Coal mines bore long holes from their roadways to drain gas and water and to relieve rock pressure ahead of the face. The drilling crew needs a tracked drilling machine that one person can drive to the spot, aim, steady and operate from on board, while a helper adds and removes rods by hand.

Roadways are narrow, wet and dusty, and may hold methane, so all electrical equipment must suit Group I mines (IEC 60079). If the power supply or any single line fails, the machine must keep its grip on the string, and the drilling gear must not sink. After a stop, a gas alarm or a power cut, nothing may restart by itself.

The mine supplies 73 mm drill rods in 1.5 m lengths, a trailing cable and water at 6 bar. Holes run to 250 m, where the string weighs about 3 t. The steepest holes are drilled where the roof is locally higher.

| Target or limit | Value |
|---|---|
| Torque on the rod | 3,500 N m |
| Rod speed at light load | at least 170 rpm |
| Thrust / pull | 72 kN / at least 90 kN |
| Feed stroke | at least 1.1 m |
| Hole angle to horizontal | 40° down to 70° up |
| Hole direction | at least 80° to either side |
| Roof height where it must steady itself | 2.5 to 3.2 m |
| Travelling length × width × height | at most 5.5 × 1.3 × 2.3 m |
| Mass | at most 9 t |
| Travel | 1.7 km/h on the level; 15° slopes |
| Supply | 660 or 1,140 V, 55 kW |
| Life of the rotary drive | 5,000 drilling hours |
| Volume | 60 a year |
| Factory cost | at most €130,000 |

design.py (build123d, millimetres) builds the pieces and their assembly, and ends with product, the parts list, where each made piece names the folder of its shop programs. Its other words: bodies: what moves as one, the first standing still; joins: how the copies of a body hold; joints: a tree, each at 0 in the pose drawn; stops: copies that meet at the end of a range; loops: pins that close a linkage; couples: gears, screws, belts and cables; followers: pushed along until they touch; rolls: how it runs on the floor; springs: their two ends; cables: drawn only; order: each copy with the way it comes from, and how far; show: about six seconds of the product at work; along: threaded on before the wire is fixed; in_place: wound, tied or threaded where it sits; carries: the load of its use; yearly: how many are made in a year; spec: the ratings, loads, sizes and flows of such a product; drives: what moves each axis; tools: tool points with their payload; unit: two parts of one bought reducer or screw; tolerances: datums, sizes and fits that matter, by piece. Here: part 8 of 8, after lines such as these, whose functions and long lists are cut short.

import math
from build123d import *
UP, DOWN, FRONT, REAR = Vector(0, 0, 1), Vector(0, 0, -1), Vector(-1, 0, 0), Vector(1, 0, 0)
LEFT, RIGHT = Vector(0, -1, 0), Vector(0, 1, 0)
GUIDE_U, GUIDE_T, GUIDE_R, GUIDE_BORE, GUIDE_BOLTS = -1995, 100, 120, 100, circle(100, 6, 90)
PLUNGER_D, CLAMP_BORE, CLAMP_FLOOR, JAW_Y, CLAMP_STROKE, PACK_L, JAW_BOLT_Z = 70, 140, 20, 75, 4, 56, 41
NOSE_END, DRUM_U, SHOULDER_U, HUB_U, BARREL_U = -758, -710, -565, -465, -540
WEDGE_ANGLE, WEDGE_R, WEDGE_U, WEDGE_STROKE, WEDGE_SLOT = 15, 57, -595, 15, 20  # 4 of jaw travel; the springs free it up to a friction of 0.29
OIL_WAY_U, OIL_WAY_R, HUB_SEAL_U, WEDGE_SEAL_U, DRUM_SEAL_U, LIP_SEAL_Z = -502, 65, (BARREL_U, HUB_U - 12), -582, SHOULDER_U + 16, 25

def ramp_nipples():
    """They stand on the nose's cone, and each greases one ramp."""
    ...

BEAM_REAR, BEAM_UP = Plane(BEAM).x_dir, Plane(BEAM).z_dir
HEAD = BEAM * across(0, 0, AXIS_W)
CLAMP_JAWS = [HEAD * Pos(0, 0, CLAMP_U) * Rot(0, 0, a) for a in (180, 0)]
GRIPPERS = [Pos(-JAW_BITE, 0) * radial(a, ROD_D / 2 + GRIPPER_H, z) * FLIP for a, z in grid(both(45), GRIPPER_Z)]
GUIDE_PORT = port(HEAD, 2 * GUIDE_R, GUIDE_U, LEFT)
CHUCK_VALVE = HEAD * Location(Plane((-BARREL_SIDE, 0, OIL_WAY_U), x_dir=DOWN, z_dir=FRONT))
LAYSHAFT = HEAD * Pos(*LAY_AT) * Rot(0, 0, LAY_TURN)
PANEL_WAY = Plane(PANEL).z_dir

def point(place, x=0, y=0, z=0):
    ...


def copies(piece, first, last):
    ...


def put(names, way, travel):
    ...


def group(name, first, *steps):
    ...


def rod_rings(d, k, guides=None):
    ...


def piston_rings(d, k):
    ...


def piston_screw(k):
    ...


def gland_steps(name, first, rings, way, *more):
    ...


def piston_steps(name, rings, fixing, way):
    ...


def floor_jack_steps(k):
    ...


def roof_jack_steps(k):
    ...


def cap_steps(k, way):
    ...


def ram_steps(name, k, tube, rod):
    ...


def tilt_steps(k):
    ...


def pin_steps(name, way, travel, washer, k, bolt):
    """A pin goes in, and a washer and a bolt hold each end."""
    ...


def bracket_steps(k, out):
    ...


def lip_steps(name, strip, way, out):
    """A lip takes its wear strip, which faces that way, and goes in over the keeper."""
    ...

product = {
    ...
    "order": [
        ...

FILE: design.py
        put(["Desk frame-1"], UP, 950), put(["Desk-1"], UP, 200), put(["Rear guard-1"], UP, 950), put([*copies("Backrest stay", 1, 2), "Guard rib-1"], FRONT, 150),
        {"group": "left idler unit", "steps": [
            {"put": ["Idler yoke-1", "Idler-1"]}, put(["Track tensioner-1"], REAR, 50)]},
        {"group": "left track unit", "steps": [
            {"put": ["Inner frame plate-1"]}, put([*copies("Idler guide", 1, 2), *copies("Frame top", 1, 2), "Spring seat-1"], LEFT, 150),
            put(["Outer frame plate-1"], LEFT, 150), put(copies("Idler guide", 5, 6), FRONT, 300), put(copies("Lashing ring", 1, 2), LEFT, 150),
            put(["@left idler unit"], FRONT, 850), put(["Bolt M20x40-1"], REAR, 65),
            put([*copies("Roller shaft", 1, 5), *copies("Track roller", 1, 5)], DOWN, 150), put(["Roller shaft-6", "Track roller-6"], UP, 150),
            put(copies("Bolt M16x40", 1, 6), LEFT, 65), put(copies("Bolt M16x40", 13, 18), RIGHT, 65),
            put(["Travel motor-1", "Travel hub-1"], LEFT, 480), put(copies("Bolt M16x40", 25, 32), RIGHT, 65), put(["Sprocket-1"], LEFT, 200),
            put(copies("Bolt M16x45", 1, 8), LEFT, 70), {"put": ["Track-1"], "in_place": "opened"}, put(["Tensioner hatch-1"], LEFT, 150),
            put(copies("Bolt M8x16", 1, 2), LEFT, 41)]},
        put(["@left track unit"], LEFT, 500),
        {"group": "right idler unit", "steps": [
            {"put": ["Idler yoke-2", "Idler-2"]}, put(["Track tensioner-2"], REAR, 50)]},
        {"group": "right track unit", "steps": [
            {"put": ["Inner frame plate-2"]}, put([*copies("Idler guide", 3, 4), *copies("Frame top", 3, 4), "Spring seat-2"], RIGHT, 150),
            put(["Outer frame plate-2"], RIGHT, 150), put(copies("Idler guide", 7, 8), FRONT, 300), put(copies("Lashing ring", 3, 4), RIGHT, 150),
            put(["@right idler unit"], FRONT, 850), put(["Bolt M20x40-2"], REAR, 65),
            put([*copies("Roller shaft", 7, 11), *copies("Track roller", 7, 11)], DOWN, 150), put(["Roller shaft-12", "Track roller-12"], UP, 150),
            put(copies("Bolt M16x40", 7, 12), RIGHT, 65), put(copies("Bolt M16x40", 19, 24), LEFT, 65),
            put(["Travel motor-2", "Travel hub-2"], RIGHT, 480), put(copies("Bolt M16x40", 33, 40), LEFT, 65), put(["Sprocket-2"], RIGHT, 200),
            put(copies("Bolt M16x45", 9, 16), RIGHT, 70), {"put": ["Track-2"], "in_place": "opened"}, put(["Tensioner hatch-2"], RIGHT, 150),
            put(copies("Bolt M8x16", 3, 4), RIGHT, 41)]},
        put(["@right track unit"], RIGHT, 500), put(copies("Bolt M20x40", 3, 14), RIGHT, 65), put(copies("Bolt M20x40", 15, 26), LEFT, 65),
        put(copies("Bolt M20x40", 27, 32), LEFT, 350), put(copies("Bolt M20x40", 33, 38), RIGHT, 350),
        *[step for k in range(1, 5) for step in floor_jack_steps(k)],
        {"put": ["@floor jack 3"], "path": [UP * 335, LEFT * 250]}, {"put": ["@floor jack 4"], "path": [UP * 335, RIGHT * 250]},
        {"put": copies("Bolt M16x40", 49, 52), "path": [UP * 450, LEFT * 300]},
        {"put": copies("Bolt M16x40", 53, 56), "path": [UP * 450, RIGHT * 300]},
        {"put": ["Lock valve-3"], "path": [RIGHT * 150, FRONT * 500, UP * 800]}, {"put": ["Port elbow-3"], "path": [RIGHT * 14, DOWN * 500]},
        {"put": ["Lock valve-4"], "path": [LEFT * 150, FRONT * 500, UP * 800]}, {"put": ["Port elbow-4"], "path": [LEFT * 14, DOWN * 500]},
        *[step for k in range(1, 5) for step in roof_jack_steps(k)],
        put(["@roof jack 1", "@roof jack 2", "@roof jack 3", "@roof jack 4"], UP, 450), put(copies("Bolt M16x40", 57, 72), UP, 65),
        put(copies("Pillar lid", 1, 2), UP, 500), put(copies("Cap screw M6x12", 1, 8), UP, 37), put(["Jack manifold-1", "Port elbow-5"], RIGHT, 40),
        put(["Jack manifold-2", "Port elbow-6"], LEFT, 40), put(["Port elbow-7", "Port elbow-9"], RIGHT, 40),
        put(["Port elbow-8", "Port elbow-10"], LEFT, 40), {"put": ["Lock valve-7"], "path": [RIGHT * 150, FRONT * 500, UP * 800]},
        {"put": ["Lock valve-5"], "path": [RIGHT * 14, DOWN * 400]}, {"put": ["Lock valve-8"], "path": [LEFT * 150, FRONT * 500, UP * 800]},
        {"put": ["Lock valve-6"], "path": [LEFT * 14, DOWN * 400]},
        {"group": "pump station", "steps": [
            {"put": ["Electric motor-1", "Electric motor shaft-1"]}, put(["Jaw coupling-1"], REAR, 120), put(["Bell housing-1"], REAR, 260),
            {"put": copies("Bolt M16x40", 75, 78), "path": [FRONT * 50, LEFT * 400]},
            {"put": [*copies("Bolt M16x40", 73, 74), *copies("Bolt M16x40", 79, 80)], "path": [FRONT * 50, RIGHT * 400]},
            put(["Main pump-1", "Pump shaft-1"], REAR, 100),
            put(copies("Cap screw M16x40", 1, 3), REAR, 300), {"put": ["Cap screw M16x40-4"], "path": [REAR * 65, RIGHT * 300]},
            put(["Auxiliary pump-1"], REAR, 150), put(copies("Cap screw M10x30", 1, 2), REAR, 55)]},
        {"put": ["Clamp dump valve-1"], "path": [DOWN * 110, FRONT * 500]}, put(copies("Cap screw M8x25", 1, 2), UP, 45),
        {"put": ["Starter-1"], "path": [FRONT * 720, UP * 1500]}, {"put": copies("Bolt M12x30", 1, 4), "path": [UP * 600, FRONT * 800, UP * 900]},
        put(["Earth lug-1"], UP, 40), put(["Bolt M8x16-5"], UP, 41), {"put": ["@pump station"], "path": [UP * 30, FRONT * 650, UP * 1500]},
        put(copies("Bolt M20x50", 1, 4), UP, 600),
        group("outlet wall", "Tank outlet wall-1", put(["Drain boss-1"], RIGHT, 40)),
        {"group": "tank", "steps": [
            {"put": ["Tank floor-1"]}, put(["Tank wall-1"], UP, 150), put(["@outlet wall"], UP, 750), put(["Suction boss-1"], FRONT, 40),
            put(["Tank top-1"], UP, 150)]},
        put(["@tank"], UP, 1500), put(["Suction cock-1"], FRONT, 100), put(["Tank plug-1"], RIGHT, 40),
        put(copies("Bolt M12x25", 1, 4), UP, 50), put(["Tank gasket-1"], UP, 40), put(["Tank cover-1"], UP, 40),
        put(copies("Bolt M8x20", 1, 6), UP, 45), put(["Drain pipe-1"], UP, 650), put(copies("Tank pipe", 1, 2), UP, 650),
        put(["Tank breather-1"], UP, 330),
        {"group": "main valve", "steps": [
            {"put": ["Main valve-1"]}, put(copies("Valve stand", 1, 2), DOWN, 150), put(copies("Bolt M12x25", 5, 8), DOWN, 50)]},
        put(["@main valve"], UP, 1500), put(copies("Bolt M12x25", 9, 12), UP, 50),
        {"put": [*copies("Lamp", 1, 2), "Methane switch-1"], "path": [DOWN * 22, FRONT * 90]},
        put(["Valve bank-1"], UP, 40), put(copies("Bolt M8x20", 7, 8), UP, 45),
        put([*copies("Pilot valve", 1, 2), *copies("Pilot lever", 1, 4)], UP, 150), put(copies("Bolt M8x20", 9, 12), UP, 45),
        put(["Return filter-1"], UP, 100), put(copies("Bolt M8x20", 13, 14), UP, 45), put([*copies("Stop button", 1, 2), "Start button-1"], UP, 40),
        {"group": "gauge panel", "steps": [
            {"put": ["Gauge panel-1"]}, put(copies("Pressure gauge", 1, 3), PANEL_WAY, 60), put(copies("Cap screw M4x8", 1, 6), PANEL_WAY, 33)]},
        put(["@gauge panel"], FRONT, 150), put(copies("Bolt M8x20", 15, 18), -PANEL_WAY, 45), put(["Relay box-1"], FRONT, 40),
        put(copies("Cap screw M6x20", 1, 2), FRONT, 70), put(copies("Board spacer", 1, 4), FRONT, 40), put(["Stop relay board-1"], FRONT, 40),
        put(copies("Cap screw M3x12", 1, 4), FRONT, 50), put(copies("Cable gland", 1, 3), DOWN, 40), put(["Relay box gasket-1"], FRONT, 40),
        put(["Relay box lid-1"], FRONT, 40), put(copies("Cap screw M4x12", 1, 4), FRONT, 37), put(["Supply socket-1"], FRONT, 110),
        put(copies("Bolt M10x20", 1, 4), REAR, 120), put(copies("Lid bung", 1, 2), FRONT, 30),
        put(["Water inlet-1"], FRONT, 60), put(["Back nut-1"], REAR, 60), put(["Console cover-1"], LEFT, 150),
        put(["Console cover-2"], RIGHT, 150), put(copies("Cap screw M6x12", 9, 17), LEFT, 37), put(copies("Cap screw M6x12", 18, 26), RIGHT, 37),
        {"group": "seat", "steps": [
            {"put": ["Seat foot-1"]}, put(["Seat post-1"], UP, 40), put(copies("Seat gusset", 1, 4), UP, 350),
            put(copies("Seat gusset", 5, 8), UP, 150), put(["Seat pan-1"], UP, 40), put(["Seat cushion-1"], UP, 40),
            put(copies("Bolt M8x20", 19, 22), DOWN, 45)]},
        put(["@seat"], UP, 1000), {"put": copies("Bolt M12x30", 7, 10), "path": [UP * 150, LEFT * 400]}, put(["Backrest-1"], FRONT, 40),
        put(copies("Bolt M8x20", 23, 27), FRONT, 45), put(["Grab knob-1"], REAR, 40), put(["Slew housing-1", "Slew ring-1", "Slew worm-1"], UP, 800),
        put(copies("Bolt M20x70", 1, 24), DOWN, 95), {"put": ["Belly guard-1"], "path": [DOWN * 20, FRONT * 2300]},
        put(copies("Cap screw M10x25", 1, 8), DOWN, 50),
        {"group": "turntable", "steps": [
            {"put": ["Turntable-1"]}, put([*copies("Tower", 1, 2), *copies("Lift lug", 1, 2)], UP, 150),
            put(["Tower tie-1"], FRONT, 150), put(["Boom manifold-1"], LEFT, 40), put(copies("Cap screw M8x65", 1, 2), LEFT, 90)]},
        put(["@turntable"], UP, 800), put(copies("Cap screw M20x70", 1, 24), UP, 145),
        *tilt_steps(1), *tilt_steps(2),
        {"group": "boom", "steps": [
            {"put": ["Boom tube-1"]}, put(["Tilt anchor-2"], LEFT, 250), put(["Tilt anchor-3"], RIGHT, 250), put(["Tilt anchor-1"], LEFT, 200),
            put(["Tilt anchor-4"], RIGHT, 200), put(["Boom side-1"], LEFT, 150), put(["Boom web-1", "Boom top web-1"], RIGHT, 400),
            put(["Boom side-2"], RIGHT, 150), put(["Stub boss-1"], LEFT, 70), put(["Stub boss-2"], RIGHT, 70), put(["Pin bush-1"], LEFT, 60),
            put(["Pin bush-2"], RIGHT, 60), put(["Grease nipple-1"], UP, 40), put(["@tilt cylinder 1", "@tilt cylinder 2"], UP, 500),
            *pin_steps("Tilt pin-2", LEFT, 480, "Tilt washer", 3, 9)]},
        {"group": "saddle", "steps": [
            {"put": ["Saddle tube-1"]}, put(["Saddle crank-2"], LEFT, 200), put(["Saddle crank-3"], RIGHT, 200), put(["Saddle crank-1"], LEFT, 200),
            put(["Saddle crank-4"], RIGHT, 200), put(["Saddle plate-1"], BEAM_UP, 40), put(copies("Saddle rib", 1, 6), -BEAM_UP, 300),
            put(["Stub boss-3"], BEAM_UP, 60), put(["Hose guide-1"], RIGHT, 40), put(["Tilt bush-1"], LEFT, 80), put(["Tilt bush-2"], RIGHT, 80),
            put(["Grease nipple-2"], REAR, 40),
            put(copies("Wear strip", 1, 2), BEAM_UP, 40), put(copies("Countersunk screw M6x20", 1, 6), BEAM_UP, 45)]},
        *ram_steps("lift cylinder 1", 1, "Lift barrel-1", "Lift rod-1"), *ram_steps("lift cylinder 2", 2, "Lift barrel-2", "Lift rod-2"),
        put(["@lift cylinder 1", "@lift cylinder 2"], UP, 500),
        *pin_steps("Lift pin-1", LEFT, 150, "Pin washer", 3, 3), *pin_steps("Lift pin-2", RIGHT, 150, "Pin washer", 5, 5),
        put(["@boom"], UP, 600), *pin_steps("Boom pin-1", LEFT, 560, "Pin washer", 1, 1),
        put(["Stub pin-1"], LEFT, 160), put(["Bolt M16x160-1"], LEFT, 185), put(["Stub pin-2"], RIGHT, 160), put(["Bolt M16x160-2"], RIGHT, 185),
        put(["@saddle"], UP, 600), *pin_steps("Tilt pin-1", LEFT, 480, "Tilt washer", 1, 7), *pin_steps("Crank pin-1", RIGHT, 320, "Tilt washer", 5, 11),
        put(["Oil cooler-1"], LEFT, 400), put(copies("Bolt M12x30", 5, 6), UP, 55),
        put(["@floor jack 1", "@floor jack 2"], UP, 400), put(copies("Bolt M16x40", 41, 48), UP, 65),
        {"put": copies("Lock valve", 1, 2), "path": [FRONT * 14, UP * 500]}, {"put": copies("Port elbow", 1, 2), "path": [FRONT * 14, DOWN * 500]},
        *[step for k in range(1, 9) for step in cap_steps(k, UP if k < 5 else DOWN)],
        *ram_steps("slide cylinder", 3, "Slide barrel-1", "Slide rod-1"),
        gland_steps("face prop gland", "Beam cylinder gland-1", rod_rings(50, 4), -BEAM_REAR, put(["Beam cylinder shim-1"], BEAM_REAR, 60)),
        group("face prop rod", "Prop rod-1", *piston_steps("Beam cylinder piston-1", piston_rings(80, 1), piston_screw(9), -BEAM_REAR)),
        {"group": "face prop", "steps": [
            {"put": ["Prop barrel-1"]}, put(["Beam cylinder base-1"], BEAM_REAR, 50), put(["O-ring 91-1"], -BEAM_REAR, 20),
            put(["@face prop rod"], -BEAM_REAR, 519), put(["@face prop gland"], -BEAM_REAR, 450), put(["Lock valve-11", "Port elbow-13"], LEFT, 40)]},

        {"group": "left clamp piston", "steps": [
            {"put": ["Clamp piston-1"]}, put(["Piston seal 140-1"], LEFT, 90)]},
        {"group": "left clamp cylinder", "steps": [
            {"put": ["Clamp cylinder-1"]}, put(["Rod seal 70-1"], RIGHT, 40), put(["@left clamp piston"], LEFT, 200)]},
        {"group": "right clamp piston", "steps": [
            {"put": ["Clamp piston-2"]}, put(["Piston seal 140-2"], RIGHT, 90)]},
        {"group": "right clamp cylinder", "steps": [
            {"put": ["Clamp cylinder-2"]}, put(["Rod seal 70-2"], LEFT, 40), put(["@right clamp piston"], RIGHT, 200)]},
        {"group": "left vee jaw", "steps": [
            {"put": ["Clamp jaw-1"]}, put(copies("Jaw gripper", 1, 2), Plane(CLAMP_JAWS[0] * GRIPPERS[0]).z_dir, 60),
            put(copies("Jaw gripper", 3, 4), Plane(CLAMP_JAWS[0] * GRIPPERS[2]).z_dir, 60)]},
        {"group": "right vee jaw", "steps": [
            {"put": ["Clamp jaw-2"]}, put(copies("Jaw gripper", 5, 6), Plane(CLAMP_JAWS[1] * GRIPPERS[0]).z_dir, 60),
            put(copies("Jaw gripper", 7, 8), Plane(CLAMP_JAWS[1] * GRIPPERS[2]).z_dir, 60)]},
        {"group": "clamp", "steps": [
            {"put": ["Clamp foot-1"]}, put(copies("Clamp side", 1, 2), BEAM_UP, 150), put(["Clamp bridge-1"], BEAM_UP, 150),
            put(["@left clamp cylinder"], LEFT, 150), put(["@right clamp cylinder"], RIGHT, 150),
            {"put": ["@left vee jaw"], "path": [RIGHT * 7, BEAM_REAR * 150]}, {"put": ["@right vee jaw"], "path": [LEFT * 7, BEAM_REAR * 150]},
            put(["Bonded seal 12-1", "O-ring 140-1"], LEFT, 120), put(["Bonded seal 12-2", "O-ring 140-2"], RIGHT, 120),
            put(["Cap screw M12x110-1"], LEFT, 220), put(["Cap screw M12x110-2"], RIGHT, 220), put(["Disc spring pack-1"], LEFT, 80),
            put(["Disc spring pack-2"], RIGHT, 80), put(["Clamp cover-1"], LEFT, 40), put(["Clamp cover-2"], RIGHT, 40),
            put(copies("Bolt M16x160", 5, 8), LEFT, 185), put(copies("Bolt M16x160", 9, 12), RIGHT, 185),
            put([*copies("Port elbow", 14, 16), "Port tee-1"], -BEAM_REAR, 40), put(["Cover plug-1"], LEFT, 40), put(["Cover plug-2"], RIGHT, 40)]},
        {"group": "front unit", "steps": [
            {"put": ["Front base-1"]}, put(["Guide housing-1", *copies("Clamp lug", 1, 2)], BEAM_UP, 150), put(["Front guide ring-1"], -BEAM_REAR, 60),
            put(["Rear guide ring-1"], BEAM_REAR, 60), put(copies("Cap screw M12x30", 1, 6), -BEAM_REAR, 55),
            put(copies("Cap screw M12x30", 7, 12), BEAM_REAR, 55), put(["Port elbow-17"], RIGHT, 40), put(["@clamp"], BEAM_UP, 350),
            put(copies("Bolt M20x50", 5, 6), LEFT, 75), put(copies("Bolt M20x50", 7, 8), RIGHT, 75)]},
        {"group": "beam", "steps": [
            {"put": ["Beam floor-1"]}, put(copies("Beam diaphragm", 1, 3), BEAM_UP, 150), put(["Beam side-1"], LEFT, 150),
            put(["Beam side-2"], RIGHT, 150), put(copies("Rail seat", 1, 2), BEAM_UP, 40), put(["Nose plate-1"], -BEAM_REAR, 150),
            put(["Slide rail-1"], LEFT, 40), put(["Slide rail-2"], RIGHT, 40),
            put(["Tail web-1"], BEAM_REAR, 200), put(["Tail plate-1"], BEAM_REAR, 150), put(["Carrier top-1"], BEAM_UP, 40),
            put(["Prop shelf-1", "Stub boss-4"], LEFT, 150), put(["Tail guard-1", *copies("Shelf rib", 1, 2)], LEFT, 150), put(["Ring boss-1"], -BEAM_REAR, 40),
            put(["Ring lug-1"], LEFT, 40), {"put": ["Feed barrel-1", "Feed rod-1"], "path": [BEAM_REAR * 760, BEAM_UP * 300]},
            put(["Feed rail-1"], LEFT, 150), put(["Feed rail-2"], RIGHT, 150), put(copies("Countersunk screw M12x50", 1, 38), BEAM_UP, 75),
            {"put": ["@face prop"], "path": [BEAM_REAR * 80, LEFT * 200]},
            put(copies("Cap screw M12x45", 1, 4), -BEAM_REAR, 70), put(copies("Cap screw M16x50", 1, 4), -BEAM_REAR, 75),
            put(["Prop shoe-1"], -BEAM_REAR, 40), put(["Cap screw M20x50-10"], -BEAM_REAR, 210), put(["Nose shackle-1"], -BEAM_REAR, 40),
            put(["Hoist ring-1"], -BEAM_UP, 40), put(["Hose block-1"], LEFT, 40), put(copies("Cap screw M8x50", 1, 2), LEFT, 75),
            put(["Front shim-1"], BEAM_UP, 40), put(["@front unit"], BEAM_UP, 150), put(copies("Bolt M16x45", 17, 22), BEAM_UP, 70),
            put(["Nose guard-1"], -BEAM_REAR, 40), put(copies("Bolt M16x45", 23, 24), -BEAM_REAR, 70)]},
        put(["@beam"], BEAM_UP, 1000),
        {"group": "left saddle keeper", "steps": [
            {"put": ["Saddle keeper-1"]}, put(["Saddle scraper-1"], -BEAM_REAR, 40), put(["Saddle scraper-2"], BEAM_REAR, 40),
            put(copies("Cap screw M6x20", 3, 4), -BEAM_REAR, 45), put(copies("Cap screw M6x20", 5, 6), BEAM_REAR, 45),
            put(copies("Grease nipple", 13, 14), LEFT, 40)]},
        {"group": "right saddle keeper", "steps": [
            {"put": ["Saddle keeper-2"]}, put(["Saddle scraper-3"], BEAM_REAR, 40), put(copies("Cap screw M6x20", 7, 8), BEAM_REAR, 45),
            put(copies("Grease nipple", 15, 16), RIGHT, 40)]},
        put(["Saddle gib-1"], LEFT, 100), {"put": ["Saddle gib-2"], "path": [BEAM_REAR * 760, RIGHT * 150]},
        put(["Gib shim-1"], LEFT, 100), {"put": ["Gib shim-2"], "path": [BEAM_REAR * 760, RIGHT * 150]},
        put(["@left saddle keeper"], LEFT, 150), {"put": ["@right saddle keeper"], "path": [BEAM_REAR * 760, RIGHT * 150]}, put(["Keeper shim-1"], LEFT, 150),
        *[{"put": names, "path": [BEAM_REAR * -45, RIGHT * 150]} for names in (["Saddle scraper-4"], copies("Cap screw M6x20", 9, 10))],
        {"put": ["Keeper shim-2"], "path": [BEAM_UP * 30, RIGHT * 300]}, *lip_steps("Saddle lip-1", 3, -BEAM_UP, LEFT), *lip_steps("Saddle lip-2", 4, -BEAM_UP, RIGHT),
        *[{"put": copies(name, first, first + 3), "path": [BEAM_UP * rise, out * 400]}
          for name, rise in (("Bolt M16x120", 122), ("Bolt M16x150", 152), ("Nut M16", -22)) for first, out in ((1, LEFT), (5, RIGHT))],
        *bracket_steps(1, LEFT), *bracket_steps(2, RIGHT),
        put(copies("Set screw M12x50", 1, 4), LEFT, 60), put(copies("Set screw M12x50", 5, 8), RIGHT, 60),
        put(copies("Thin nut M12", 1, 4), LEFT, 30), put(copies("Thin nut M12", 5, 8), RIGHT, 30),
        {"put": ["@slide cylinder"], "path": [BEAM_UP * 75, BEAM_REAR * -120, LEFT * 200]},
        put(["Stub pin-3"], BEAM_UP, 160), put(["Bolt M16x160-3"], BEAM_UP, 185), put(["Stub pin-4"], LEFT, 160), put(["Bolt M16x160-4"], LEFT, 185),
        {"group": "wedge", "steps": [
            {"put": ["Wedge ring-1"]}, put(["Piston seal 184-1", "Rod seal 116-1"], BEAM_REAR, 40)]},
        {"group": "jaw cage", "steps": [
            {"put": ["Jaw cage-1"]}, put(["Jaw spring-1"], RIGHT, 40), put(["Jaw spring-2"], BEAM_UP, 40), put(["Jaw spring-3"], LEFT, 40),
            put(["Jaw spring-4"], -BEAM_UP, 40), put(["Chuck jaw-1"], RIGHT, 50), put(["Chuck jaw-2"], BEAM_UP, 50), put(["Chuck jaw-3"], LEFT, 50),
            put(["Chuck jaw-4"], -BEAM_UP, 50)]},
        {"group": "chuck", "steps": [
            {"put": ["Spindle-1"]}, put(copies("Dowel", 5, 8), -BEAM_REAR, 40), put(["@wedge"], BEAM_REAR, 700), put(["O-ring 105-1"], BEAM_REAR, 560),
            put(["Chuck drum-1"], BEAM_REAR, 720), put(["Drum lock screw-1"], LEFT, 40),
            put(["Set screw M10x10-1"], BEAM_REAR, 35), put(copies("Chuck spring", 1, 8), -BEAM_REAR, 170),
            put(["@jaw cage"], -BEAM_REAR, 150),
            put(copies("Cage screw", 1, 8), -BEAM_REAR, 135), put(["Chuck nose-1"], -BEAM_REAR, 150),
            *[put([f"Grease nipple-{k}"], Plane(HEAD * at).z_dir, 40) for k, at in enumerate(ramp_nipples(), 17)], put(["Front spacer-1"], BEAM_REAR, 480)]},
        group("floating sleeve", "Floating sleeve-1", put(["O-ring 175-1"], -BEAM_REAR, 30), put(["O-ring 175-2"], BEAM_REAR, 30)),
        {"group": "distributor", "steps": [
            {"put": ["Oil distributor-1"]}, put(["Rotary seal-2"], -BEAM_REAR, 90), put(["@floating sleeve"], -BEAM_REAR, 80), put(["Set screw M6x20-1"], -BEAM_UP, 60),
            put(["Rotary seal-1"], -BEAM_REAR, 40), put(["Port elbow-18"], RIGHT, 40)]},
        group("bearing plate", "Bearing plate-1", put(["Case seal-1"], -BEAM_REAR, 40)),
        {"group": "layshaft", "steps": [
            {"put": ["Layshaft-1"]}, put(["Lay key-1"], Plane(LAYSHAFT).x_dir, 40), put(["Lay gear-1"], BEAM_REAR, 80),
            put(["Shaft bearing inner-1"], -BEAM_REAR, 40)]},
        {"group": "end cap", "steps": [
            {"put": ["End cap-1"]}, put(["Lip seal-1"], BEAM_REAR, 40), put(["Grease nipple-21"], BEAM_UP, 40)]},
        {"group": "head", "steps": [
            {"put": ["Gear case-1"]}, put(["Spindle bearing inner-1", "Spindle bearing outer-1"], -BEAM_REAR, 60),
            put(["Shaft bearing outer-1"], -BEAM_REAR, 70), put(["Bearing plug-1"], -BEAM_REAR, 50),
            put(["@distributor"], -BEAM_REAR, 150), put(copies("Cap screw M16x110", 1, 4), -BEAM_REAR, 135), put(["@chuck"], -BEAM_REAR, 560),
            put(["Gear spacer-1"], BEAM_REAR, 420),
            {"put": ["Spindle key-1"], "path": [RIGHT * 10, BEAM_REAR * 400]}, {"put": ["Spindle key-2"], "path": [LEFT * 10, BEAM_REAR * 400]},
            put(["Spindle gear-1"], BEAM_REAR, 400), put(["Rear spacer-1"], BEAM_REAR, 320), put(["@layshaft"], BEAM_REAR, 400),
            put(["Input shaft-1"], -BEAM_REAR, 200), put(["Input bearing inner-1", "Input bearing outer-1"], -BEAM_REAR, 50),
            put([*copies("Shaft bearing inner", 2, 3), *copies("Shaft bearing outer", 2, 3)], BEAM_REAR, 40),
            put(copies("Dowel", 1, 2), BEAM_REAR, 40), put(["@bearing plate"], BEAM_REAR, 280), put(copies("Cap screw M10x60", 1, 9), BEAM_REAR, 70),
            put(["Filler plug-1"], -BEAM_REAR, 40), put(copies("Drain plug", 1, 2), BEAM_REAR, 40), put(copies("Dowel", 3, 4), BEAM_REAR, 40),
            put(["Side plug-1"], LEFT, 40), put(["Rear housing-1"], BEAM_REAR, 250), put(copies("Bolt M16x210", 1, 4), BEAM_REAR, 235),
            put(["Tail bearing inner-1", "Tail bearing outer-1"], BEAM_REAR, 90), put(["Lock nut-1"], BEAM_REAR, 60),
            put(["@end cap"], BEAM_REAR, 150), put(copies("Cap screw M8x25", 3, 8), BEAM_REAR, 50),
            put(["Pilot ring-1"], -BEAM_REAR, 60), put(["Motor adapter-1"], -BEAM_REAR, 350), put(copies("Cap screw M12x35", 1, 4), -BEAM_REAR, 80),
            put(["Head motor-1", "Head motor shaft-1"], -BEAM_REAR, 400), put(copies("Cap screw M16x50", 5, 8), -BEAM_REAR, 220),
            put(["Chuck valve-1"], LEFT, 40), put(copies("Cap screw M8x25", 9, 10), LEFT, 120)]},
        group("head foot", "Head foot-1", put(["Front leg-1", "Rear leg-1"], BEAM_UP, 40), put(copies("Foot dowel", 3, 4), BEAM_UP, 40)),
        {"group": "carriage", "steps": [
            {"put": ["Carriage plate-1"]}, put(["Feed lug-1"], -BEAM_UP, 150), put(copies("Feed gusset", 1, 2), -BEAM_UP, 200),
            put(["Hose guide-2"], RIGHT, 40), put(copies("Wear strip", 5, 6), -BEAM_UP, 40), put(copies("Countersunk screw M6x20", 13, 18), -BEAM_UP, 45),
            put(copies("Foot dowel", 1, 2), BEAM_UP, 40), put(["@head foot"], BEAM_UP, 40), put(copies("Bolt M20x50", 9, 14), BEAM_UP, 75),
            put(["@head"], BEAM_UP, 150),
            put(copies("Cap screw M20x140", 1, 2), -BEAM_UP, 195), put(copies("Cap screw M20x100", 1, 4), -BEAM_UP, 155)]},
        put(["@carriage"], BEAM_UP, 400), {"put": ["Cap screw M20x50-11"], "path": [BEAM_REAR * 200, BEAM_UP * 400]},
        {"group": "left carriage keeper", "steps": [
            {"put": ["Carriage keeper-1"]}, put(["Rail scraper-1"], BEAM_REAR, 40), put(["Rail scraper-2"], -BEAM_REAR, 40),
            put(copies("Cap screw M6x20", 11, 12), BEAM_REAR, 45), put(copies("Cap screw M6x20", 13, 14), -BEAM_REAR, 45),
            put(copies("Grease nipple", 22, 23), LEFT, 40)]},
        {"group": "right carriage keeper", "steps": [
            {"put": ["Carriage keeper-2"]}, put(["Rail scraper-3"], -BEAM_REAR, 40), put(["Rail scraper-4"], BEAM_REAR, 40),
            put(copies("Cap screw M6x20", 15, 16), -BEAM_REAR, 45), put(copies("Cap screw M6x20", 17, 18), BEAM_REAR, 45),
            put(copies("Grease nipple", 24, 25), RIGHT, 40)]},
        put(["Carriage gib-1"], LEFT, 100), put(["Carriage gib-2"], RIGHT, 100),
        put(["@left carriage keeper"], LEFT, 150), put(["@right carriage keeper"], RIGHT, 150), put(["Keeper shim-3"], LEFT, 150),
        put(["Keeper shim-4"], RIGHT, 150), *lip_steps("Carriage lip-1", 7, BEAM_UP, LEFT), *lip_steps("Carriage lip-2", 8, BEAM_UP, RIGHT),
        {"put": copies("Bolt M16x100", 1, 8), "path": [BEAM_UP * 112, LEFT * 400]},
        {"put": copies("Bolt M16x100", 9, 16), "path": [BEAM_UP * 112, RIGHT * 400]},
        put(copies("Set screw M12x50", 9, 12), LEFT, 60), put(copies("Set screw M12x50", 13, 16), RIGHT, 60),
        put(copies("Thin nut M12", 9, 12), LEFT, 30), put(copies("Thin nut M12", 13, 16), RIGHT, 30),
        put(copies("Roof post", 1, 6), UP, 80), put(copies("Set screw M10x20", 9, 20), RIGHT, 30),
        put(["Water swivel-1"], BEAM_UP, 60), {"put": ["Swivel screw-1"], "path": [RIGHT * 100, UP * 900]},
    ],
    "show": [
        {"move": {"roll": 600, "pump drive": 720}, "seconds": 1},
        {"move": {"lift": 30, "tilt": 50, **{f"floor jack {k}": 206 for k in range(1, 5)}}, "seconds": 1.5},
        {"move": {"slew": 60, "beam slide": 200}, "seconds": 1.2},
        {"move": {"face prop": 400, "feed": -700, **{f"roof {stage} {k}": 360 for stage in ("jack", "ram") for k in range(1, 5)}}, "seconds": 1.2},
        {"move": {"chuck": WEDGE_STROKE, "left clamp": CLAMP_STROKE, "right clamp": CLAMP_STROKE}, "seconds": 0.3},
        {"move": {"spindle": 1080, "feed": 400}, "seconds": 2.2, "steady": True},
    ],
    # The dowel holes of these pairs are reamed through both pieces at assembly.
    "tolerances": {"together": [["Gear case", "Bearing plate"], ["Rear housing", "Bearing plate"], ["Spindle", "Jaw cage"]]},
    "carries": [{"on": ["Seat cushion-1"], "newtons": 1000}],
    "spec": {"grams": 7500000, "size": [4925, 1150, 2075], "volts": 1140, "watts": 55000,
             "loads": [{"joint": "spindle", "newton_metres": 3500}, {"joint": "feed", "newtons": 72000},
                       *[{"in": f"{name} barrel-1", "bar": 210} for name in ("Jack", "Lift", "Slide", "Prop")], {"in": "Tilt barrel-1", "bar": 320}],
             "flows": [{"of": "water", "bar": 6, "in": point(GUIDE_PORT, 30, 0, 19), "out": point(HEAD, 44, 0, GUIDE_U), "bore": 6},
                       {"of": "oil", "bar": 160, "in": point(CHUCK_VALVE, z=30), "out": point(HEAD, OIL_WAY_R, 0, SHOULDER_U + 3), "bore": 4}]},
}
